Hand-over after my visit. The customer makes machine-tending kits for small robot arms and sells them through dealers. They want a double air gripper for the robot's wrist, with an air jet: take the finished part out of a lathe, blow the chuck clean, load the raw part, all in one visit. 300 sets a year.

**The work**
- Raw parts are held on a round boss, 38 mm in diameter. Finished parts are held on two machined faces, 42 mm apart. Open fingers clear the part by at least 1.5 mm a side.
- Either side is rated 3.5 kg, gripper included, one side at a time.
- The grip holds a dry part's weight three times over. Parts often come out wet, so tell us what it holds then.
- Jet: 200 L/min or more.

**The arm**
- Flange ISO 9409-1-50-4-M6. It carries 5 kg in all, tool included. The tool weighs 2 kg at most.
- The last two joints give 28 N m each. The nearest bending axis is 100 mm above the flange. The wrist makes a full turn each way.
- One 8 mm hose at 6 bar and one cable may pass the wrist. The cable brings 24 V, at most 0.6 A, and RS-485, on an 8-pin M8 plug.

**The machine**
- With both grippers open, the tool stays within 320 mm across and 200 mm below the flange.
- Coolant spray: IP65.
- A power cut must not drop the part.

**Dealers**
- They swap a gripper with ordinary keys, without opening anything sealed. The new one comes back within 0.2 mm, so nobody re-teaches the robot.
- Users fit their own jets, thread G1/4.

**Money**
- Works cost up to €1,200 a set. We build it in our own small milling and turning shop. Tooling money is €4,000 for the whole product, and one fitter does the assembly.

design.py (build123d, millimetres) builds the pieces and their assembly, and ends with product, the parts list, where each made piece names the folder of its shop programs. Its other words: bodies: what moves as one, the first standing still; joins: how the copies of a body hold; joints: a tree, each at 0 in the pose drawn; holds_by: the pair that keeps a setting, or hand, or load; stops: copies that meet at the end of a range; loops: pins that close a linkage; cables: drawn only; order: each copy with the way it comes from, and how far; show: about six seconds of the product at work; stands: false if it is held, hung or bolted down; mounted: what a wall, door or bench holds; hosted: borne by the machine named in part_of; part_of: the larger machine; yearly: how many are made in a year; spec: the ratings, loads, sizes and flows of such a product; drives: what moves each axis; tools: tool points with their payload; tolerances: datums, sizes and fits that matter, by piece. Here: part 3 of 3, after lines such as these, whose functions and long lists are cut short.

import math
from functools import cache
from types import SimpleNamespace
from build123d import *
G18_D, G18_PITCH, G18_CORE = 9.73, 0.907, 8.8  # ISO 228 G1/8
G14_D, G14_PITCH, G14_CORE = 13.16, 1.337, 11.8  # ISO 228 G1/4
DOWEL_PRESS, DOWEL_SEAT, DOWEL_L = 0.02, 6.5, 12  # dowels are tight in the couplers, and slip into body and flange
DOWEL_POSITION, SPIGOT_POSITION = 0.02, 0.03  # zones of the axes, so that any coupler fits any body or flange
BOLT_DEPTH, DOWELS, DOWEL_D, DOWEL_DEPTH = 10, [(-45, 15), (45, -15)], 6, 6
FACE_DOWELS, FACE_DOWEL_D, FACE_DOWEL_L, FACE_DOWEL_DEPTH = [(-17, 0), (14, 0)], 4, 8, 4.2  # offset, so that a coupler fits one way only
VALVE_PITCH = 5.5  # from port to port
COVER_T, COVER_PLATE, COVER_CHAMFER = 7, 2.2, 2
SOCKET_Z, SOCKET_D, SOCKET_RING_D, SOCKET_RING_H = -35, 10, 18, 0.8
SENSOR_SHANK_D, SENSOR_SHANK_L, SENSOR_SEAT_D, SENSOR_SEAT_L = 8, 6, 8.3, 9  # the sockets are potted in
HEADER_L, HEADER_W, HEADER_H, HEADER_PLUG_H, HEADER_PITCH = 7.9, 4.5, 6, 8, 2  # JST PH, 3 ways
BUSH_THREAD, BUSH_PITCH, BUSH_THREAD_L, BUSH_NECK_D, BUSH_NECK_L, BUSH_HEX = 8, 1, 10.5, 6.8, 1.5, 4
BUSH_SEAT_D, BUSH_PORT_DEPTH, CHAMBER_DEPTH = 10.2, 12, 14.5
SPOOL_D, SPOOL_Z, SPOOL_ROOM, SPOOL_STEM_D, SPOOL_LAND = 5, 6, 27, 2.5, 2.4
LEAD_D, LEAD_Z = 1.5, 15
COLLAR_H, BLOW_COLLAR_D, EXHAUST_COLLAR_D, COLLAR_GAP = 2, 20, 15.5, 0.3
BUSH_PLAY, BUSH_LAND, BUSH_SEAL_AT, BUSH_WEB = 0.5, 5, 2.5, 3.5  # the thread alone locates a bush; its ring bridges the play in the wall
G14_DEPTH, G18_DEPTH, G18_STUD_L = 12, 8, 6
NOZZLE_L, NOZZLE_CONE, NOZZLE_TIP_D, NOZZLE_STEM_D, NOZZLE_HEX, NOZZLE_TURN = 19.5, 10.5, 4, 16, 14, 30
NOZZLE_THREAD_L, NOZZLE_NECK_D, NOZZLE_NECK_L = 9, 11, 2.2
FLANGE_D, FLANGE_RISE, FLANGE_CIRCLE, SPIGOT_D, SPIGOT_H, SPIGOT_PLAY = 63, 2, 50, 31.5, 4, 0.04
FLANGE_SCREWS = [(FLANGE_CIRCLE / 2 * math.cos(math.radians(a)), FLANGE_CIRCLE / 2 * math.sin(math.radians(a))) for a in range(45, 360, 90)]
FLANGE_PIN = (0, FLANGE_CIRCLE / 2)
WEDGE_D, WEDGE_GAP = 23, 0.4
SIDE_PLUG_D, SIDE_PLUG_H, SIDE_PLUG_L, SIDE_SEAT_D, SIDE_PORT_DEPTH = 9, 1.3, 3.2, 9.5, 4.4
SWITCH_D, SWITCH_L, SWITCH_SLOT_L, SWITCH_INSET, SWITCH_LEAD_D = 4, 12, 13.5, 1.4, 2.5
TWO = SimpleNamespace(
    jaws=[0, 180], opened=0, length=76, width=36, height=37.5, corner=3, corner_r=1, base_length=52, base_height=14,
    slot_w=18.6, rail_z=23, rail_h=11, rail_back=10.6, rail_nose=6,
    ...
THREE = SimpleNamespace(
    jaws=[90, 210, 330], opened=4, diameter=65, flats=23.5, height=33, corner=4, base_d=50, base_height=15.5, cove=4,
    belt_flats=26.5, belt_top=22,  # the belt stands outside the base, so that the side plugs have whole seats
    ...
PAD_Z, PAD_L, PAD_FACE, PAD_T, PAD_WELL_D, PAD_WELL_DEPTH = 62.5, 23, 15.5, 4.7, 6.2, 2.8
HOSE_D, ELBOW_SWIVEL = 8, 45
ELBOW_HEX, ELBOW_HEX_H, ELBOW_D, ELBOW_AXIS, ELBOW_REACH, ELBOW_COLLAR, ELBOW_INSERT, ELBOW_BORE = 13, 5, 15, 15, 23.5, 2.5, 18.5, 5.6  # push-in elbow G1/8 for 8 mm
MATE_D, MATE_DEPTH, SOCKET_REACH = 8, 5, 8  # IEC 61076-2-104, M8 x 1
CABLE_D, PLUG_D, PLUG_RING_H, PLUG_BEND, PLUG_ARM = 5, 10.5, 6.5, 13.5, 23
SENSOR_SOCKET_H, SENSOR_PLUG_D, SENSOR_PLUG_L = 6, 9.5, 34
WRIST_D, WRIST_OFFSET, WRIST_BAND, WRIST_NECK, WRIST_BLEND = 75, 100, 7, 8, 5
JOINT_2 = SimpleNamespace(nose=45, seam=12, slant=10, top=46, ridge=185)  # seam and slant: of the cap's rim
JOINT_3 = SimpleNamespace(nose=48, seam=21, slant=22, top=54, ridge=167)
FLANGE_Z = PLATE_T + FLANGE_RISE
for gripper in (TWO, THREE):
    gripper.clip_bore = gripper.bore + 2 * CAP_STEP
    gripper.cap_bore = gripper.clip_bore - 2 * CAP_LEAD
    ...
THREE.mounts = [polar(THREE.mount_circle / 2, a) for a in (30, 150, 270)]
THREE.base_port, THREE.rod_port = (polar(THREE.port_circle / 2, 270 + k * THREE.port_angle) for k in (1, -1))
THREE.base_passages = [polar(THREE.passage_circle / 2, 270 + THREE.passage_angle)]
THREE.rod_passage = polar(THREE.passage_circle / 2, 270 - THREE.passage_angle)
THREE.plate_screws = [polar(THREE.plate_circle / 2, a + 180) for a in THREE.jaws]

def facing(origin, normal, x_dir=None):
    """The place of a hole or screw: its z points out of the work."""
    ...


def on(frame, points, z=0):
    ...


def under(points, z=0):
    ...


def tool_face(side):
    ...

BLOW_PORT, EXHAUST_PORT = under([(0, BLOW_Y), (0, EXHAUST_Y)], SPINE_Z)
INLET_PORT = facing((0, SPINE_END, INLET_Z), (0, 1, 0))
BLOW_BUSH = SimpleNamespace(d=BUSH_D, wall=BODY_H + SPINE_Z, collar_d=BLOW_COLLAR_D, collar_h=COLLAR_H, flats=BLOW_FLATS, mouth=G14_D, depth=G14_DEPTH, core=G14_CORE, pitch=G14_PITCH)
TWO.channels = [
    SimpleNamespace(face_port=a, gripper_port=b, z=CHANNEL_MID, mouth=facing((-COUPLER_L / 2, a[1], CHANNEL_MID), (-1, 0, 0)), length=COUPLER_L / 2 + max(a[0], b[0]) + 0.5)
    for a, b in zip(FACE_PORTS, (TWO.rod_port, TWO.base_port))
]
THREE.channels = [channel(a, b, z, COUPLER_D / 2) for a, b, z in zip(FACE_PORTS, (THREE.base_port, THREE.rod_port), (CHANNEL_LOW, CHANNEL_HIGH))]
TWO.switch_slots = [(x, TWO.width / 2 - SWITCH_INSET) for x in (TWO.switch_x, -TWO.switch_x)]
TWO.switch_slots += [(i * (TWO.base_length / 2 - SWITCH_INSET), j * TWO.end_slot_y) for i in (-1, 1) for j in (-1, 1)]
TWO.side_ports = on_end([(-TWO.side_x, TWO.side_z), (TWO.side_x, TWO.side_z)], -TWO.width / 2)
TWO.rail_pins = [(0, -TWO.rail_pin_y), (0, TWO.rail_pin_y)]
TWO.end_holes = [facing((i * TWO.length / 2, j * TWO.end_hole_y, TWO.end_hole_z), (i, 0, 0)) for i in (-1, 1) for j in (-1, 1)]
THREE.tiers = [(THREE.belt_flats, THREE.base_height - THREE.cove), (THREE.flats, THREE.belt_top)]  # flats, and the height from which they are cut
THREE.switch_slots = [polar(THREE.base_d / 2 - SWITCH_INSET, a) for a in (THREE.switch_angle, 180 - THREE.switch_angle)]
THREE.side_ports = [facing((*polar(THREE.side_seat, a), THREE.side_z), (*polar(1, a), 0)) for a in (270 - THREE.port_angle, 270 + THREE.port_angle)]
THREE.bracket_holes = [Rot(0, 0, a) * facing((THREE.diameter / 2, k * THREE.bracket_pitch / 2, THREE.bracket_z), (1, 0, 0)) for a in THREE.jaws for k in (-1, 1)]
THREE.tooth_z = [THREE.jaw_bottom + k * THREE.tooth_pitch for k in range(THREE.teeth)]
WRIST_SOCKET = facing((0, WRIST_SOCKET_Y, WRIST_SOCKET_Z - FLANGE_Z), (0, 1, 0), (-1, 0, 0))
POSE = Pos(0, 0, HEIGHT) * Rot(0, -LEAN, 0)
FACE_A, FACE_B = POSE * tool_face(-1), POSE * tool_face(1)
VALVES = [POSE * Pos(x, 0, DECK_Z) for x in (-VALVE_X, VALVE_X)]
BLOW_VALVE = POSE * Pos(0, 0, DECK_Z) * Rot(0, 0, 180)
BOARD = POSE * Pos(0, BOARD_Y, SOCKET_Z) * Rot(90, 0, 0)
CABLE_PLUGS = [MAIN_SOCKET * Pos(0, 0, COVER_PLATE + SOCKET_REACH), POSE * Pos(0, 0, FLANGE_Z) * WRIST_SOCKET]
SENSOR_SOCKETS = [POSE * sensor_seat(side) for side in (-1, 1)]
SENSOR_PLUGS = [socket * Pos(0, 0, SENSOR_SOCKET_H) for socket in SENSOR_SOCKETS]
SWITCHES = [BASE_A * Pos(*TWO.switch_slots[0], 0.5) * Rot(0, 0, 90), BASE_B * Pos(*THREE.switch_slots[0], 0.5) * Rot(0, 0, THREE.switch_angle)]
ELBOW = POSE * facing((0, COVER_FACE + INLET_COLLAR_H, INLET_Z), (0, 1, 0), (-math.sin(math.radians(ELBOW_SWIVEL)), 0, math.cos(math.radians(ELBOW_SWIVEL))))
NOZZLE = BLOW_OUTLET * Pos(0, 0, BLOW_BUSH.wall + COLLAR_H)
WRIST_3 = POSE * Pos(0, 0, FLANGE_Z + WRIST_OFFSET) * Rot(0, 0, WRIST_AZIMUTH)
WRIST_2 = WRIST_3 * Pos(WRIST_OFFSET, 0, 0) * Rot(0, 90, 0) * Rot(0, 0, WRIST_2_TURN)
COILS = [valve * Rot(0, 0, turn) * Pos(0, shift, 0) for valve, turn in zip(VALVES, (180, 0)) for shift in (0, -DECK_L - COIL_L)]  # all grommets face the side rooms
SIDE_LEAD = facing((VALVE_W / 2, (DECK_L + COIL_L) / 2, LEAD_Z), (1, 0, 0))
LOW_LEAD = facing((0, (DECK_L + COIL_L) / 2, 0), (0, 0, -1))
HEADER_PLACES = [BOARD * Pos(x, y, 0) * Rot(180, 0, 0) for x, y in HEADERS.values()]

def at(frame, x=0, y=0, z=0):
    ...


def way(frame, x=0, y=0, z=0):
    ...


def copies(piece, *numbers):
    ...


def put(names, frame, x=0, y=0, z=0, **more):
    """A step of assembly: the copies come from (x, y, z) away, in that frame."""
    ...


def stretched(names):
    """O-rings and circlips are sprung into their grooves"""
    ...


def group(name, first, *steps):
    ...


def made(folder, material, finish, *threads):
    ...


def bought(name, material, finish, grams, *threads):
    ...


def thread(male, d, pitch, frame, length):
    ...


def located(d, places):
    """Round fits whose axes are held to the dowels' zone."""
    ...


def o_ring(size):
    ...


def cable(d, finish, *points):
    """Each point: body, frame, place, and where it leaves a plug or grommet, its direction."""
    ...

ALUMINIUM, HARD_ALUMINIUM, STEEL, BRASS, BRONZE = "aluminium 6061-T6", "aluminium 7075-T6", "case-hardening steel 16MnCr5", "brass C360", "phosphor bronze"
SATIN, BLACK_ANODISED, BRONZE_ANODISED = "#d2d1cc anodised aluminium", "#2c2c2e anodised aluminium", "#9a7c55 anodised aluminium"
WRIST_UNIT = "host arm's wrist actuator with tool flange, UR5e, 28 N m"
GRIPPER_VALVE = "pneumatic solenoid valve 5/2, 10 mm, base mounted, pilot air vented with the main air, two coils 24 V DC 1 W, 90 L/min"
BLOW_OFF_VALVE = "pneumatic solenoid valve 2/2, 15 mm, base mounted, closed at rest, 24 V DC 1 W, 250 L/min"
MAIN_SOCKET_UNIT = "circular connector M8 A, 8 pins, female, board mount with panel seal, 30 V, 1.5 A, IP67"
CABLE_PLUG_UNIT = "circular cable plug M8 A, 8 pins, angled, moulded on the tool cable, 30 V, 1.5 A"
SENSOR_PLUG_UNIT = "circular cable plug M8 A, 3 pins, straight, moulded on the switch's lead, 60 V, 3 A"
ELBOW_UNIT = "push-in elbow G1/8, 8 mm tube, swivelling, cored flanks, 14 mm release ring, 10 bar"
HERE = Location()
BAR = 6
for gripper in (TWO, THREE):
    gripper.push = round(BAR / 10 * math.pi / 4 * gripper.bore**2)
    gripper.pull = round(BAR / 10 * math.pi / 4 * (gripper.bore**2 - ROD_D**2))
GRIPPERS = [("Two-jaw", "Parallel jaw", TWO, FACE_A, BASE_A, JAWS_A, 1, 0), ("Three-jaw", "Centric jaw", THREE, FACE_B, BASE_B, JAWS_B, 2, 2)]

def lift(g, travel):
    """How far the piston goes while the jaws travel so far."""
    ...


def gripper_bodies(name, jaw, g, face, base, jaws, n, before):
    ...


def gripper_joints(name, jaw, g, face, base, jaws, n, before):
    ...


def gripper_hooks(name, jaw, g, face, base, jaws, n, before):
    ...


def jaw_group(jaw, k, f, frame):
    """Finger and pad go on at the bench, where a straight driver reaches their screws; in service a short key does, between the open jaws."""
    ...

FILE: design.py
def gripper_steps(name, jaw, g, face, base, jaws, n, before):
    pair, plates = (2 * n - 1, 2 * n), range(before + 1, before + len(jaws) + 1)
    parted = {copy: way(frame, WEDGE_D / 2) for k, frame in enumerate(jaws, 1) for copy in MOVING[f"{jaw.lower()} {k}"]}
    guide = [put(["Rod guide-1"], base, z=-30)] * (g is TWO)
    rails = [put(copies("Guide rail", 1, 2), base, 80), put(copies("Rail pin", 1, 2), base, z=15)] * (g is TWO)
    return [
        group(f"switch {n}", [f"Gripper switch-{n}"], put([f"Switch screw-{n}"], SWITCHES[n - 1], 6)),
        group(f"{name} coupler", [f"{name} coupler-1"], put(copies("Dowel 4", *pair), face, z=-10), put(copies("Face ring", *pair), face, z=-5),
              *[put([f"{name} channel plug-{k}"], face * channel.mouth, z=8) for k, channel in enumerate(g.channels, 1)]),
        put([f"@{name} coupler"], face, z=20), put(copies("Coupler screw", *range(4 * n - 3, 4 * n + 1)), face, z=20),
        put(copies("Gripper ring", *pair), face, z=5), put(copies("Gripper sleeve", *pair), face, z=5),
        group(f"{name} piston", [f"{name} piston-1"], stretched([f"{name} piston ring-1"]), put([f"Piston magnet-{n}"], base, z=-5)),
        group(f"{name} cap", [f"{name} cap-1"], stretched([f"{name} cap ring-1"])),
        *[jaw_group(jaw, k, before + k, frame) for k, frame in enumerate(jaws, 1)],
        group(f"{name} gripper", [f"{name} housing-1"], *guide, stretched([f"Rod ring-{n}"]), *rails, *[put([f"@{jaw} {k}"], frame, 45) for k, frame in enumerate(jaws, 1)],
              put([f"{name} wedge-1"], base, z=115, aside=parted),  # the bench's setting cone feeds the jaws in step until their hooks enter; then the wedge draws them in
              put([f"Rod end ring-{n}"], base, z=-25), put([f"@{name} piston"], base, z=-25), put([f"Piston screw-{n}"], base, z=-25),
              put([f"@{name} cap"], base, z=-10), stretched([f"{name} circlip-1"]), put([f"{name} plate-1"], base, z=85), put(copies("Plate screw", *plates), base, z=85),
              *[put([f"Side plug-{k}"], base * port, z=8) for k, port in zip(pair, g.side_ports)], put([f"@switch {n}"], base, z=-15)),
        put([f"@{name} gripper"], base, z=20), put(copies(f"{name} screw", *range(1, len(g.mounts) + 1)), base, z=95),
    ]


def gripper_flows(name, jaw, g, face, base, jaws, n, before):
    """One end of the spool's stroke feeds the rod side and vents the base side; the other end does the reverse."""
    valve, flows = f"{name.lower()} valve", []
    for channel, fed in zip(g.channels, (0, VALVE_PITCH)):
        port, feeds, vents = at(base, *channel.gripper_port, 3), {valve: fed}, {valve: VALVE_PITCH - fed}
        flows.append({"of": "air", "bar": BAR, "in": AIR_IN, "out": port, "open": feeds, "shut": vents, "bore": 2})
        flows.append({"of": "air", "bar": BAR, "in": port, "out": AIR_OUT, "open": vents, "shut": feeds, "bore": 2})
    return flows


def switch_lead(side, n):
    """From a sensor socket's tail, through a loop that lets either cover be held off the body, under the manifold to its header."""
    loop = [(18, 35, -44.5), (18, 29.5, -49.5), (24, 27, -49.5), (31, 27.5, -42.5), (39, 28, -34), (39, 26.5, -26), (31, 24.5, -25), (27.5, 24, -34), (27, 24, -44), (22.5, 23.5, -51), (15, 17, -54), (13, 5, -54), (13, -10, -53)]
    return cable(LEAD_D, "grey plastic", ("tool", SENSOR_SOCKETS[n - 1], (0, 0, 2 - SENSOR_SHANK_L), (0, 0, -1)), *[("tool", POSE, (side * x, y, z)) for x, y, z in loop],
                 ("tool", HEADER_PLACES[2 + n], (0, 0, HEADER_PLUG_H - 2), (0, 0, -1)))


def coil_lead(k, side, loop):
    """From a gripper valve's coil, through a loop in the side room, to an outer way of that valve's plug."""
    way_x = HEADER_PITCH * side * (1 if loop is REAR_LOOP else -1)
    return cable(LEAD_D, "grey plastic", ("tool", COILS[k] * SIDE_LEAD, (0, 0, -2), (0, 0, 1)), *[("tool", POSE, (side * x, y, z)) for x, y, z in loop],
                 ("tool", HEADER_PLACES[k // 2], (way_x, 0, HEADER_PLUG_H - 2), (0, 0, -1)))


FRONT_LOOP = [(25, -23.5, -12), (28, -13.5, -19), (26.5, -1.5, -25.5), (26, 8, -15), (27, 0, -8), (30.5, -13, -11.5)]
REAR_LOOP = [(31, 24, -12), (41, 18, -21), (37, 12, -30), (31, 6, -27), (32, 2, -18), (34, -5, -12.5), (34, -14, -11)]
HOSE = [("tool", (-25, 67, -3)), ("tool", (-32, 67, 25)), ("wrist", (-50, 62, 53)), ("wrist", (-77, 52, 80)), ("wrist", (-94, 45, 114)), ("wrist", (-83, 39, 153)), ("wrist", (-45, 24, 180)),
        ("arm", (-4, 14, 187)), ("arm", (45, 18, 192)), ("arm", (80, 55, 200)), ("arm", (75, 110, 215)), ("arm", (30, 150, 228)), ("arm", (-60, 185, 250))]
BLOW_LEAD = [(2, -24.5, -31), (10, -24.5, -34.5), (24, -24, -34), (35, -21, -32), (42, -14, -27), (41.5, -7, -22), (35.5, -7, -20), (33, -15, -21.5)]
MOVING = {name: members for g in GRIPPERS for name, members in gripper_bodies(*g).items()}
MOVING.update({"two-jaw spool": ["Gripper valve spool-1"], "three-jaw spool": ["Gripper valve spool-2"], "blow spool": ["Blow valve spool-1"], "elbow": ["Elbow body-1", "Elbow collar-1"]})
ARM, WRIST = ([f"Wrist {k} {part}-1" for part in ("case", "cap", "band")] + copies(f"Wrist {k} screw", 1, 2, 3) for k in (2, 3))
COUNTS = {
    "Dowel 6": 3, "Flange screw": 4, "Body bolt": 4, "Gallery plug": 4, "Gripper valve": 2, "Gripper valve coil": 4, "Gripper valve gasket": 2, "Valve screw": 6, "Manifold ring": 4, "Manifold screw": 4, "Face plug": 8,
    "Bush foot ring": 3, "Bush ring": 2, "Cover gasket": 2, "Cover screw": 6, "Status window": 2, "Board screw": 4, "Header": 5, "Lead plug": 5, "Cable plug": 2, "Cable plug screw": 2, "Sensor socket": 2,
    "Sensor plug": 2, "Sensor plug screw": 2, "Dowel 4": 4, "Two-jaw channel plug": 2, "Three-jaw channel plug": 2, "Coupler screw": 8, "Face ring": 4, "Gripper ring": 4, "Gripper sleeve": 4, "Guide rail": 2, "Rail pin": 2, "Two-jaw screw": 4,
    "Three-jaw screw": 3, "Rod ring": 2, "Plate screw": 5, "Side plug": 4, "Gripper switch": 2, "Switch screw": 2,
}


def every(piece):
    return copies(piece, *range(1, COUNTS.get(piece, 1) + 1))


PIECES = {
    "Wrist 2 case": bought(WRIST_UNIT, "aluminium", "#8d8c8a paint", 1150),
    "Wrist 2 cap": bought(WRIST_UNIT, "PC-ABS", "#8ecbf0 plastic", 40),
    "Wrist 2 band": bought(WRIST_UNIT, "POM", "black plastic", 10),
    "Wrist 2 screw": bought(WRIST_UNIT, "stainless steel", "stainless steel", 0.6),
    "Wrist 3 case": bought(WRIST_UNIT, "aluminium", "#8d8c8a paint", 1150),
    "Wrist 3 cap": bought(WRIST_UNIT, "PC-ABS", "#8ecbf0 plastic", 40),
    "Wrist 3 band": bought(WRIST_UNIT, "POM", "black plastic", 10),
    "Wrist 3 screw": bought(WRIST_UNIT, "stainless steel", "stainless steel", 0.6),
    "Tool flange": bought(WRIST_UNIT, "aluminium", "aluminium", 365, *[thread(False, 6, 1, place, 9) for place in under(FLANGE_SCREWS)], thread(False, MATE_D, 1, WRIST_SOCKET, MATE_DEPTH + 1)),
    "Robot coupler": made("robot_coupler", ALUMINIUM, SATIN),
    "Body": made("body", ALUMINIUM, SATIN),
    "Manifold": made("manifold", ALUMINIUM, SATIN, *[thread(False, BUSH_THREAD, BUSH_PITCH, port, BUSH_PORT_DEPTH) for port in (BLOW_PORT, EXHAUST_PORT, INLET_PORT)]),
    "Blow bush": made("blow_bush", HARD_ALUMINIUM, BLACK_ANODISED, thread(True, BUSH_THREAD, BUSH_PITCH, HERE, BUSH_THREAD_L), thread(False, G14_D, G14_PITCH, Pos(0, 0, BLOW_BUSH.wall + COLLAR_H), G14_DEPTH)),
    "Exhaust bush": made("exhaust_bush", HARD_ALUMINIUM, BLACK_ANODISED, thread(True, BUSH_THREAD, BUSH_PITCH, HERE, BUSH_THREAD_L)),
    "Inlet bush": made("inlet_bush", HARD_ALUMINIUM, BLACK_ANODISED, thread(True, BUSH_THREAD, BUSH_PITCH, HERE, BUSH_THREAD_L)),
    "Nozzle": made("nozzle", ALUMINIUM, BLACK_ANODISED, thread(True, G14_D, G14_PITCH, HERE, NOZZLE_THREAD_L)),
    "Front cover": made("front_cover", "PA12", "#28282a plastic"),
    "Rear cover": made("rear_cover", "PA12", "#28282a plastic"),
    "Cover gasket": made("cover_gasket", "foam", "black foam"),
    "Status window": made("status_window", "acrylic", "#55e01c plastic"),
    "Control board": made("control_board", "FR4", "green"),
    "Two-jaw coupler": made("two_jaw_coupler", ALUMINIUM, SATIN),
    "Three-jaw coupler": made("three_jaw_coupler", ALUMINIUM, SATIN),
    "Two-jaw housing": made("two_jaw_housing", ALUMINIUM, BLACK_ANODISED),
    "Three-jaw housing": made("three_jaw_housing", ALUMINIUM, BRONZE_ANODISED),
    "Two-jaw cap": made("two_jaw_cap", ALUMINIUM, SATIN),
    "Three-jaw cap": made("three_jaw_cap", ALUMINIUM, SATIN),
    "Two-jaw piston": made("two_jaw_piston", BRASS, "brass"),
    "Three-jaw piston": made("three_jaw_piston", BRASS, "brass"),
    "Rod guide": made("rod_guide", BRONZE, "bronze"),
    "Two-jaw wedge": made("two_jaw_wedge", STEEL, "blackened steel"),
    "Three-jaw wedge": made("three_jaw_wedge", STEEL, "blackened steel"),
    "Parallel jaw": made("parallel_jaw", STEEL, "#27496b blackened steel"),
    "Centric jaw": made("centric_jaw", STEEL, "blackened steel"),
    "Guide rail": made("guide_rail", STEEL, "steel"),
    "Two-jaw plate": made("two_jaw_plate", "stainless steel 304", "stainless steel"),

    "Three-jaw plate": made("three_jaw_plate", "stainless steel 304", "stainless steel"),
    "Finger": made("finger", HARD_ALUMINIUM, "#dcdee0 anodised aluminium"),
    "Pad": made("pad", "TPU", "#d9bf73 plastic"),
    "Gripper valve": bought(GRIPPER_VALVE, "aluminium", "aluminium", 17),
    "Gripper valve spool": bought(GRIPPER_VALVE, "stainless steel", "stainless steel", 1.3),
    "Gripper valve coil": bought(GRIPPER_VALVE, "PA6 over copper", "black plastic", 7),
    "Gripper valve gasket": bought(GRIPPER_VALVE, "rubber NBR", "black rubber", 0.1),
    "Blow valve": bought(BLOW_OFF_VALVE, "PBT", "grey plastic", 17),
    "Blow valve spool": bought(BLOW_OFF_VALVE, "stainless steel", "stainless steel", 1.3),
    "Blow valve coil": bought(BLOW_OFF_VALVE, "PA6 over copper", "black plastic", 7),
    "Blow valve gasket": bought(BLOW_OFF_VALVE, "rubber NBR", "black rubber", 0.1),
    "Silencer": bought("flush silencer G1/8, slotted, porous sintered bronze", "sintered bronze", "bronze", 2.5, thread(True, G18_D, G18_PITCH, HERE, G18_STUD_L)),
    "Vent valve": bought("umbrella relief valve 8 mm, snap-in, opens at 20 mbar", "silicone", "black rubber", 0.1),
    "Elbow stud": bought(ELBOW_UNIT, "brass", "nickel", 8, thread(True, G18_D, G18_PITCH, HERE, G18_STUD_L)),
    "Elbow body": bought(ELBOW_UNIT, "PBT", "black plastic", 5.6),
    "Elbow collar": bought(ELBOW_UNIT, "POM", "black plastic", 0.42),
    "Main socket": bought(MAIN_SOCKET_UNIT, "brass, nickel plated", "nickel", 5, thread(True, SOCKET_D, 0.75, Pos(0, 0, COVER_PLATE + SOCKET_REACH), COVER_PLATE + SOCKET_REACH),
                          thread(False, MATE_D, 1, Pos(0, 0, COVER_PLATE + SOCKET_REACH), MATE_DEPTH + 1)),
    "Socket nut": bought("panel nut M10 x 0.75, 13 across flats", "brass, nickel plated", "nickel", 1, thread(False, SOCKET_D, 0.75, Pos(0, 0, 2), 2)),
    "Cable plug": bought(CABLE_PLUG_UNIT, "TPU", "#6cb04a plastic", 4),
    "Cable plug screw": bought(CABLE_PLUG_UNIT, "brass, nickel plated", "nickel", 2.5, thread(True, MATE_D, 1, HERE, MATE_DEPTH)),
    "Sensor socket": bought("circular connector M8 A, 3 pins, female, front mount, 8 mm shank, with leads, 60 V, 3 A, IP67", "brass, nickel plated", "nickel", 3.5,
                            thread(False, MATE_D, 1, Pos(0, 0, SENSOR_SOCKET_H), MATE_DEPTH + 0.5)),
    "Sensor plug": bought(SENSOR_PLUG_UNIT, "TPU", "black plastic", 2.5),
    "Sensor plug screw": bought(SENSOR_PLUG_UNIT, "brass, nickel plated", "nickel", 2.5, thread(True, MATE_D, 1, HERE, MATE_DEPTH)),
    "Header": bought("board header JST B3B-PH-K, 3 pins, keyed, 2 A", "PA66", "white plastic", 0.2),
    "Lead plug": bought("crimp plug JST PHR-3, 3 pins, keyed, 2 A", "PA66", "white plastic", 0.2),
    "Gripper switch": bought("magnetic proximity sensor for a 4 mm C-slot, switching point taught in, PNP, 24 V, 10 mA, side lead", "PA66", "black plastic", 1, thread(False, 2, 0.4, facing((SWITCH_D / 2, 0, SWITCH_L - 2.5), (1, 0, 0)), SWITCH_D)),
    "Piston magnet": bought("ring magnet 20 x 14 x 2, magnetised along, neodymium", "neodymium", "nickel", 2.4),
    "Two-jaw circlip": bought("bore circlip DIN 472 30 x 1.2, groove 31.4 x 1.3", "spring steel", "blackened spring steel", 2),
    "Three-jaw circlip": bought("bore circlip DIN 472 32 x 1.2, groove 33.7 x 1.3", "spring steel", "blackened spring steel", 2.2),
    "Side plug": bought("screw plug M5 with sealing ring, hexagon socket", "brass", "nickel", 1, thread(True, 5, 0.8, HERE, SIDE_PLUG_L)),
    "Gripper sleeve": bought("centring sleeve 5 h7 x 3.2 x 3", "stainless steel", "stainless steel", 0.3),
    "Finger sleeve": bought("centring sleeve 5 h7 x 3.2 x 3", "stainless steel", "stainless steel", 0.3),
    "Dowel 6": {"bought": "ISO2338 6x12"},
    "Dowel 4": {"bought": "ISO2338 4x8"},
    "Stop pin": {"bought": "ISO2338 3x22", "finish": "stainless steel"},
    "Rail pin": {"bought": "ISO2338 2x10"},
    "Flange screw": {"bought": "ISO4762 M6x12", "finish": "stainless steel"},
    "Body bolt": {"bought": "ISO4762 M6x18", "finish": "stainless steel"},
    "Valve screw": {"bought": "ISO4762 M2x25"},
    "Two-jaw screw": {"bought": "ISO4762 M3x20", "finish": "stainless steel"},
    "Three-jaw screw": {"bought": "ISO4762 M3x35", "finish": "stainless steel"},
    "Finger screw": {"bought": "ISO4762 M3x14", "finish": "stainless steel"},
    "Manifold screw": {"bought": "ISO10642 M3x12", "finish": "stainless steel"},
    "Coupler screw": {"bought": "ISO10642 M4x16", "finish": "stainless steel"},
    "Plate screw": {"bought": "ISO10642 M2x6", "finish": "stainless steel"},
    "Cover screw": {"bought": "ISO7045 M3x10", "finish": "blackened steel"},
    "Board screw": {"bought": "TAPPING 2.2x6.5"},
    "Piston screw": {"bought": "ISO7380 M3x8"},
    "Pad screw": {"bought": "ISO7380 M3x12", "finish": "stainless steel"},
    "Face plug": {"bought": "ISO4026 M4x5", "finish": "stainless steel"},
    "Gallery plug": {"bought": "ISO4026 M5x4", "finish": "stainless steel"},
    "Two-jaw channel plug": {"bought": "ISO4026 M4x4", "finish": "stainless steel"},
    "Three-jaw channel plug": {"bought": "ISO4026 M3x3", "finish": "stainless steel"},
    "Switch screw": {"bought": "ISO4026 M2x3", "finish": "stainless steel"},
    "Manifold ring": o_ring("4x1"),
    "Face ring": o_ring("4x1"),
    "Gripper ring": o_ring("3x1"),
    "Bush foot ring": o_ring("8x1"),
    "Bush ring": o_ring("15x1.5"),
    "Exhaust bush ring": o_ring("11.5x1.5"),
    "Nozzle ring": o_ring("10.5x1.5"),
    "Socket ring": o_ring("11x1"),
    "Rod end ring": o_ring("3x1"),
    "Rod ring": o_ring("7.5x1.5"),
    "Two-jaw cap ring": o_ring("27.5x1"),
    "Three-jaw cap ring": o_ring("29.5x1"),
    "Two-jaw piston ring": o_ring("25x1.5"),
    "Three-jaw piston ring": o_ring("27x1.5"),
}
SEALED = [("Gallery plug", "Manifold-1"), ("Face plug", "Body-1"), ("Two-jaw channel plug", "Two-jaw coupler-1"), ("Three-jaw channel plug", "Three-jaw coupler-1")]
PLACED = {name.rpartition("-")[0] for members in (ARM, WRIST, *MOVING.values()) for name in members}
AIR_IN, AIR_OUT = at(ELBOW, ELBOW_REACH - 2, 0, ELBOW_AXIS), at(POSE * EXHAUST_PORT, z=2 * BUSH_WEB)

product = {
    "name": "Dual pneumatic gripper interface",
    "yearly": 300,
    "part_of": "collaborative robot arm",
    "stands": False,
    "mounted": ["Wrist 2 case-1"],
    "pieces": PIECES,
    "bodies": {"arm": ARM, "wrist": WRIST, "tool": [name for piece in PIECES if piece not in PLACED for name in every(piece)], **MOVING},
    # Every screw not listed here is set with removable thread locker, which also seals those that pass the wall; they stand as plain threads
    "joins": [
        *[[pin, "Robot coupler-1", "press"] for pin in every("Dowel 6")],
        *[[f"Dowel 4-{k}", f"{name} coupler-1", "press"] for name, *_, n, _ in GRIPPERS for k in (2 * n - 1, 2 * n)],
        *[[f"Piston magnet-{n}", f"{name} piston-1", "glue"] for name, *_, n, _ in GRIPPERS],
        *[[f"{name} circlip-1", f"{name} housing-1", "clamp"] for name, *_ in GRIPPERS],  # free, it is 0.7 larger than its groove
        *[[window, "Front cover-1", "glue"] for window in every("Status window")],
        *[[socket, "Rear cover-1", "glue"] for socket in every("Sensor socket")],
        ["Stop pin-1", "Body-1", "press"], ["Rod guide-1", "Two-jaw housing-1", "press"], ["Vent valve-1", "Body-1", "snap"],
        *[[f"{port} bush-1", "Manifold-1", "glue"] for port in ("Inlet", "Blow", "Exhaust")], ["Silencer-1", "Exhaust bush-1", "glue"],  # thread locker
        *[[plug, part, "glue"] for piece, part in SEALED for plug in every(piece)],  # thread sealant
        *[[f"Piston screw-{n}", f"{name} wedge-1", "glue"] for name, *_, n, _ in GRIPPERS],  # thread locker
        *[[part, "Control board-1", "solder"] for part in every("Header") + ["Main socket-1"]],
        *[[plug, header, "press"] for plug, header in zip(every("Lead plug"), every("Header"))],  # a friction latch that is pulled off by hand
    ],
    "joints": [
        {"name": "wrist bend", "type": "hinge", "on": "arm", "moves": "wrist", "at": at(WRIST_2, z=-JOINT_2.nose - WRIST_BAND), "axis": way(WRIST_2, z=1), "range": [-360, 360], "hosted": True},
        {"name": "wrist roll", "type": "hinge", "on": "wrist", "moves": "tool", "at": at(WRIST_3, z=-JOINT_3.nose - WRIST_BAND), "axis": way(POSE, z=1), "range": [-360, 360], "hosted": True},
        *[joint for g in GRIPPERS for joint in gripper_joints(*g)],
        *[{"name": f"{name} valve", "type": "slide", "on": "tool", "moves": f"{name} spool", "at": at(frame, z=SPOOL_Z), "axis": way(frame, y=1), "range": [0, VALVE_PITCH]}
          for name, frame in zip(("two-jaw", "three-jaw", "blow"), (*VALVES, BLOW_VALVE))],
        {"name": "elbow swivel", "type": "hinge", "on": "tool", "moves": "elbow", "at": at(ELBOW, z=ELBOW_HEX_H + 2), "axis": way(ELBOW, z=1), "holds_by": ["Elbow body-1", "Elbow stud-1"]},  # by its seal's friction
    ],
    "loops": [hook for g in GRIPPERS for hook in gripper_hooks(*g)],
    "stops": [{"joint": f"{name.lower()} stroke", "at": lift(g, end - g.opened), "between": [f"{name} piston-1", f"{name} {part}-1"]} for name, _, g, *_ in GRIPPERS for end, part in ((0, "cap"), (g.stroke, "housing"))],
    "drives": [
        {"joint": "wrist bend", "by": ["Wrist 2 case-1", "Wrist 3 case-1"], "rated": 28, "peak": 28, "speed": 180, "brake": True},
        {"joint": "wrist roll", "by": ["Wrist 3 case-1", "Tool flange-1"], "rated": 28, "peak": 28, "speed": 180, "brake": True},
        # A piston's rated force closes the jaws, its peak opens them. Pilot air drives a spool; the blow valve's return spring is inside the unit
        *[{"joint": f"{name.lower()} stroke", "by": [f"{name} housing-1", f"{name} piston-1"], "rated": g.pull, "peak": g.push, "speed": 100} for name, _, g, *_ in GRIPPERS],
        *[{"joint": f"{name} valve", "by": [f"{piece}-{n}", f"{piece} spool-{n}"], "rated": 10, "peak": 11, "speed": 500}
          for name, piece, n in (("two-jaw", "Gripper valve", 1), ("three-jaw", "Gripper valve", 2), ("blow", "Blow valve", 1))],
    ],
    "tools": [{"on": f"{name} housing-1", "at": at(base, z=g.jaw_top + PAD_Z), "payload_kg": 3.5} for name, _, g, _, base, *_ in GRIPPERS],
    # Rails: 24 V, 450 mA from the arm's tool socket, through the tool cable, the main socket, a 0.75 A fuse and a polarity diode; 5 V, 60 mA from the board's step-down converter.
    # Two-jaw valve (2 coils, 42 mA each): switches Q1, Q2, header J2. Three-jaw valve: Q3, Q4, header J3. Blow valve: Q5, header J4.
    # Each of the five coils has its own two-core lead; a gripper valve's two share their plug's 24 V contact.
    # Gripper switches (24 V, 10 mA): lead, sensor plug, sensor socket, inner lead, headers J5 and J6, dividers, controller. RS-485: the tool cable.
    # The tool has no stop button: the arm's stop cuts the 24 V, which shuts the blow-off, while the two-coil valves keep the grip.
    # The hose is held at its two ends only, the elbow and the forearm's clip; its loop has over 300 of slack, and a full turn of a wrist joint winds on 261. It ends at that clip
    "cables": [
        cable(CABLE_D, "black rubber", ("tool", CABLE_PLUGS[0], (PLUG_ARM - 4, 0, PLUG_BEND), (1, 0, 0)), ("tool", POSE, (-1, -63, 4)), ("tool", POSE, (-14, -62, 27)), ("tool", POSE, (-37, -52, 35)),
              ("tool", POSE, (-60, -24, 38)), ("tool", POSE, (-74, 12, 41)), ("tool", POSE, (-66, 40, 43)), ("tool", CABLE_PLUGS[1], (PLUG_ARM - 4, 0, PLUG_BEND), (-1, 0, 0))),
        cable(HOSE_D, "#2a8fd8 plastic", ("elbow", ELBOW, (ELBOW_REACH - ELBOW_INSERT + 1, 0, ELBOW_AXIS), (1, 0, 0)), *[(body, POSE, place) for body, place in HOSE]),
        cable(SWITCH_LEAD_D, "black rubber", ("tool", SENSOR_PLUGS[0], (0, 0, SENSOR_PLUG_L - 4), (0, 0, 1)), ("tool", POSE, (-72, 57, 4)), ("tool", POSE, (-88, 55, 0)), ("tool", POSE, (-79, 48, -20)),
              ("tool", POSE, (-54, 36, -40)), ("tool", SWITCHES[0], (1, 0, 3), (-1, 0, 0))),
        cable(SWITCH_LEAD_D, "black rubber", ("tool", SENSOR_PLUGS[1], (0, 0, SENSOR_PLUG_L - 4), (0, 0, 1)), ("tool", POSE, (70, 58, 3)), ("tool", POSE, (82, 56, -6)), ("tool", POSE, (76, 50, -21)),
              ("tool", POSE, (60, 37, -38)), ("tool", SWITCHES[1], (1, 0, 3), (-1, 0, 0))),
        coil_lead(0, -1, FRONT_LOOP), coil_lead(1, -1, REAR_LOOP), coil_lead(2, 1, REAR_LOOP), coil_lead(3, 1, FRONT_LOOP),
        switch_lead(-1, 1), switch_lead(1, 2),
        cable(LEAD_D, "grey plastic", ("tool", BLOW_VALVE * LOW_LEAD, (0, 0, -2), (0, 0, 1)), *[("tool", POSE, place) for place in BLOW_LEAD], ("tool", HEADER_PLACES[2], (0, 0, HEADER_PLUG_H - 2), (0, 0, -1))),
    ],
    "order": [
        {"put": [*ARM, *WRIST, "Tool flange-1"]},
        group("robot coupler", ["Robot coupler-1"], put(["Dowel 6-1"], POSE, z=15), put(copies("Dowel 6", 2, 3), POSE, z=-15)),
        put(["@robot coupler"], POSE, z=-20), put(every("Flange screw"), POSE, z=-20),
        group("valve block", ["Manifold-1"], put(copies("Gallery plug", 1, 2), POSE, y=-8), put(copies("Gallery plug", 3, 4), POSE, 20),
              *[put([f"Gripper valve-{n}", f"Gripper valve spool-{n}", f"Gripper valve gasket-{n}", *copies("Gripper valve coil", 2 * n - 1, 2 * n)], POSE, z=25) for n in (1, 2)],
              put(["Blow valve-1", "Blow valve spool-1", "Blow valve gasket-1", "Blow valve coil-1"], POSE, z=25), put(every("Valve screw"), POSE, z=30),
              put(copies("Manifold ring", 1, 2), FACE_A, z=5), put(copies("Manifold ring", 3, 4), FACE_B, z=5)),
        group("blow bush", ["Blow bush-1"], stretched(["Bush foot ring-1", "Bush ring-1"])),
        group("exhaust bush", ["Exhaust bush-1"], stretched(["Bush foot ring-2", "Exhaust bush ring-1"])),
        group("inlet bush", ["Inlet bush-1"], stretched(["Bush foot ring-3", "Bush ring-2"])),
        group("nozzle", ["Nozzle-1"], stretched(["Nozzle ring-1"])),
        group("board", ["Control board-1"], put(["Main socket-1"], BOARD, z=10), put(["Socket ring-1"], BOARD, z=15), put(every("Header"), BOARD, z=-10)),
        group("front cover", ["Front cover-1"], put(every("Status window"), POSE, y=-5), put(["@board"], POSE, y=25), put(["Socket nut-1"], POSE, y=-12),
              put(every("Board screw"), POSE, y=10), put(every("Lead plug"), POSE, y=10)),  # the plugs come with their leads, and go on just before this cover is closed
        group("rear cover", ["Rear cover-1"], *[put([f"Sensor socket-{n}"], SENSOR_SOCKETS[n - 1], z=30) for n in (1, 2)]),
        group("unit", ["Body-1"], put(["Stop pin-1"], POSE, z=-25), put(["Vent valve-1"], POSE, z=-18), {"put": ["@valve block"], "path": [way(POSE, z=0.8), way(POSE, y=75)]},
              put(copies("Manifold screw", 1, 2), FACE_A, z=15), put(copies("Manifold screw", 3, 4), FACE_B, z=15),
              put(copies("Face plug", 1, 2, 3, 4), FACE_A, z=10), put(copies("Face plug", 5, 6, 7, 8), FACE_B, z=10),
              put(["@blow bush"], POSE, z=-35), put(["@exhaust bush"], POSE, z=-35), put(["Silencer-1"], POSE, z=-12),
              put(["Cover gasket-2"], POSE, y=5), put(["@rear cover"], POSE, y=20), put(["@inlet bush"], POSE, y=30), put(copies("Cover screw", 4, 5, 6), POSE, y=15),
              put(["Cover gasket-1"], POSE, y=-5), put(["@front cover"], POSE, y=-20), put(copies("Cover screw", 1, 2, 3), POSE, y=-15),
              put(["Elbow stud-1", "Elbow body-1", "Elbow collar-1"], POSE, y=10), put(["@nozzle"], POSE, z=-15)),
        put(["@unit"], POSE, z=-20), put(every("Body bolt"), POSE, z=22),
        *[step for g in GRIPPERS for step in gripper_steps(*g)],
        *[put([f"Sensor plug-{n}", f"Sensor plug screw-{n}"], SENSOR_PLUGS[n - 1], z=10) for n in (1, 2)],
        *[put([f"Cable plug-{n}", f"Cable plug screw-{n}"], CABLE_PLUGS[n - 1], z=12) for n in (1, 2)],
    ],
    "show": [
        {"light": True, "seconds": 0.2},
        {"move": {"three-jaw valve": VALVE_PITCH, "three-jaw stroke": lift(THREE, -THREE.stroke)}, "seconds": 0.6},  # takes the blank
        {"move": {"two-jaw valve": VALVE_PITCH, "two-jaw stroke": lift(TWO, TWO.stroke), "wrist roll": -90, "wrist bend": 20}, "seconds": 1.1},
        {"move": {"two-jaw valve": 0, "two-jaw stroke": 0}, "seconds": 0.6},  # takes the finished part
        {"move": {"blow valve": VALVE_PITCH, "wrist roll": 0, "wrist bend": 0}, "seconds": 0.9},  # blows the chuck clean
        {"move": {"blow valve": 0, "wrist roll": 90, "wrist bend": 20}, "seconds": 0.9},
        {"move": {"three-jaw valve": 0, "three-jaw stroke": 0}, "seconds": 0.6},  # leaves the blank in the chuck
        {"move": {"wrist roll": 0, "wrist bend": 0}, "seconds": 0.9},
        {"move": {"two-jaw valve": VALVE_PITCH, "two-jaw stroke": lift(TWO, TWO.stroke)}, "seconds": 0.6},  # lays the part down
    ],
    "tolerances": {
        "Body": {"features": located(DOWEL_D, on(HERE, DOWELS)) + located(FACE_DOWEL_D, on(tool_face(-1), FACE_DOWELS) + on(tool_face(1), FACE_DOWELS))},
        "Robot coupler": {"features": located(DOWEL_D - DOWEL_PRESS, [*under(DOWELS), Pos(*FLANGE_PIN, FLANGE_Z)])
                          + [{"at": [(SPIGOT_D - SPIGOT_PLAY) / 2, 0, FLANGE_Z + SPIGOT_H / 2], "position": SPIGOT_POSITION}]},
        **{f"{name} coupler": {"features": located(FACE_DOWEL_D - DOWEL_PRESS, under(FACE_DOWELS))} for name, *_ in GRIPPERS},
    },
    "spec": {
        "grams": 580 + 1080 + 2765,
        "mates": [["Robot coupler-1", "PCD 50"], ["Blow bush-1", "G1/4"], ["Inlet bush-1", "G1/8"]],
        "volts": 24, "watts": 11, "ip": 65,
        # Grip at the jaws. The fingers' lever loads the guides and leaves about 150 N and 200 N at the pads, whose friction of 0.7 holds three times a dry part of 3.1 kg;
        # an oily part (0.15) is held so up to 0.75 kg, and a heavier one takes the user's fingers, shaped to it.
        "work": [{"drive": f"{name.lower()} stroke", "by": "fluid", "out": f"{jaw.lower()} 1", "travel": g.stroke, "newtons": grip / len(g.jaws), "rated": g.pull} for (name, jaw, g, *_), grip in zip(GRIPPERS, (230, 300))],
        "loads": [{"in": name, "bar": BAR} for name in ("Manifold-1", "Two-jaw housing-1", "Three-jaw housing-1")],
        "flows": [
            {"of": "air", "bar": BAR, "in": AIR_IN, "out": at(NOZZLE, z=NOZZLE_L - 1), "open": {"blow valve": VALVE_PITCH}, "shut": {"blow valve": 0}, "bore": 2},
            *[flow for g in GRIPPERS for flow in gripper_flows(*g)],
        ],
    },
}
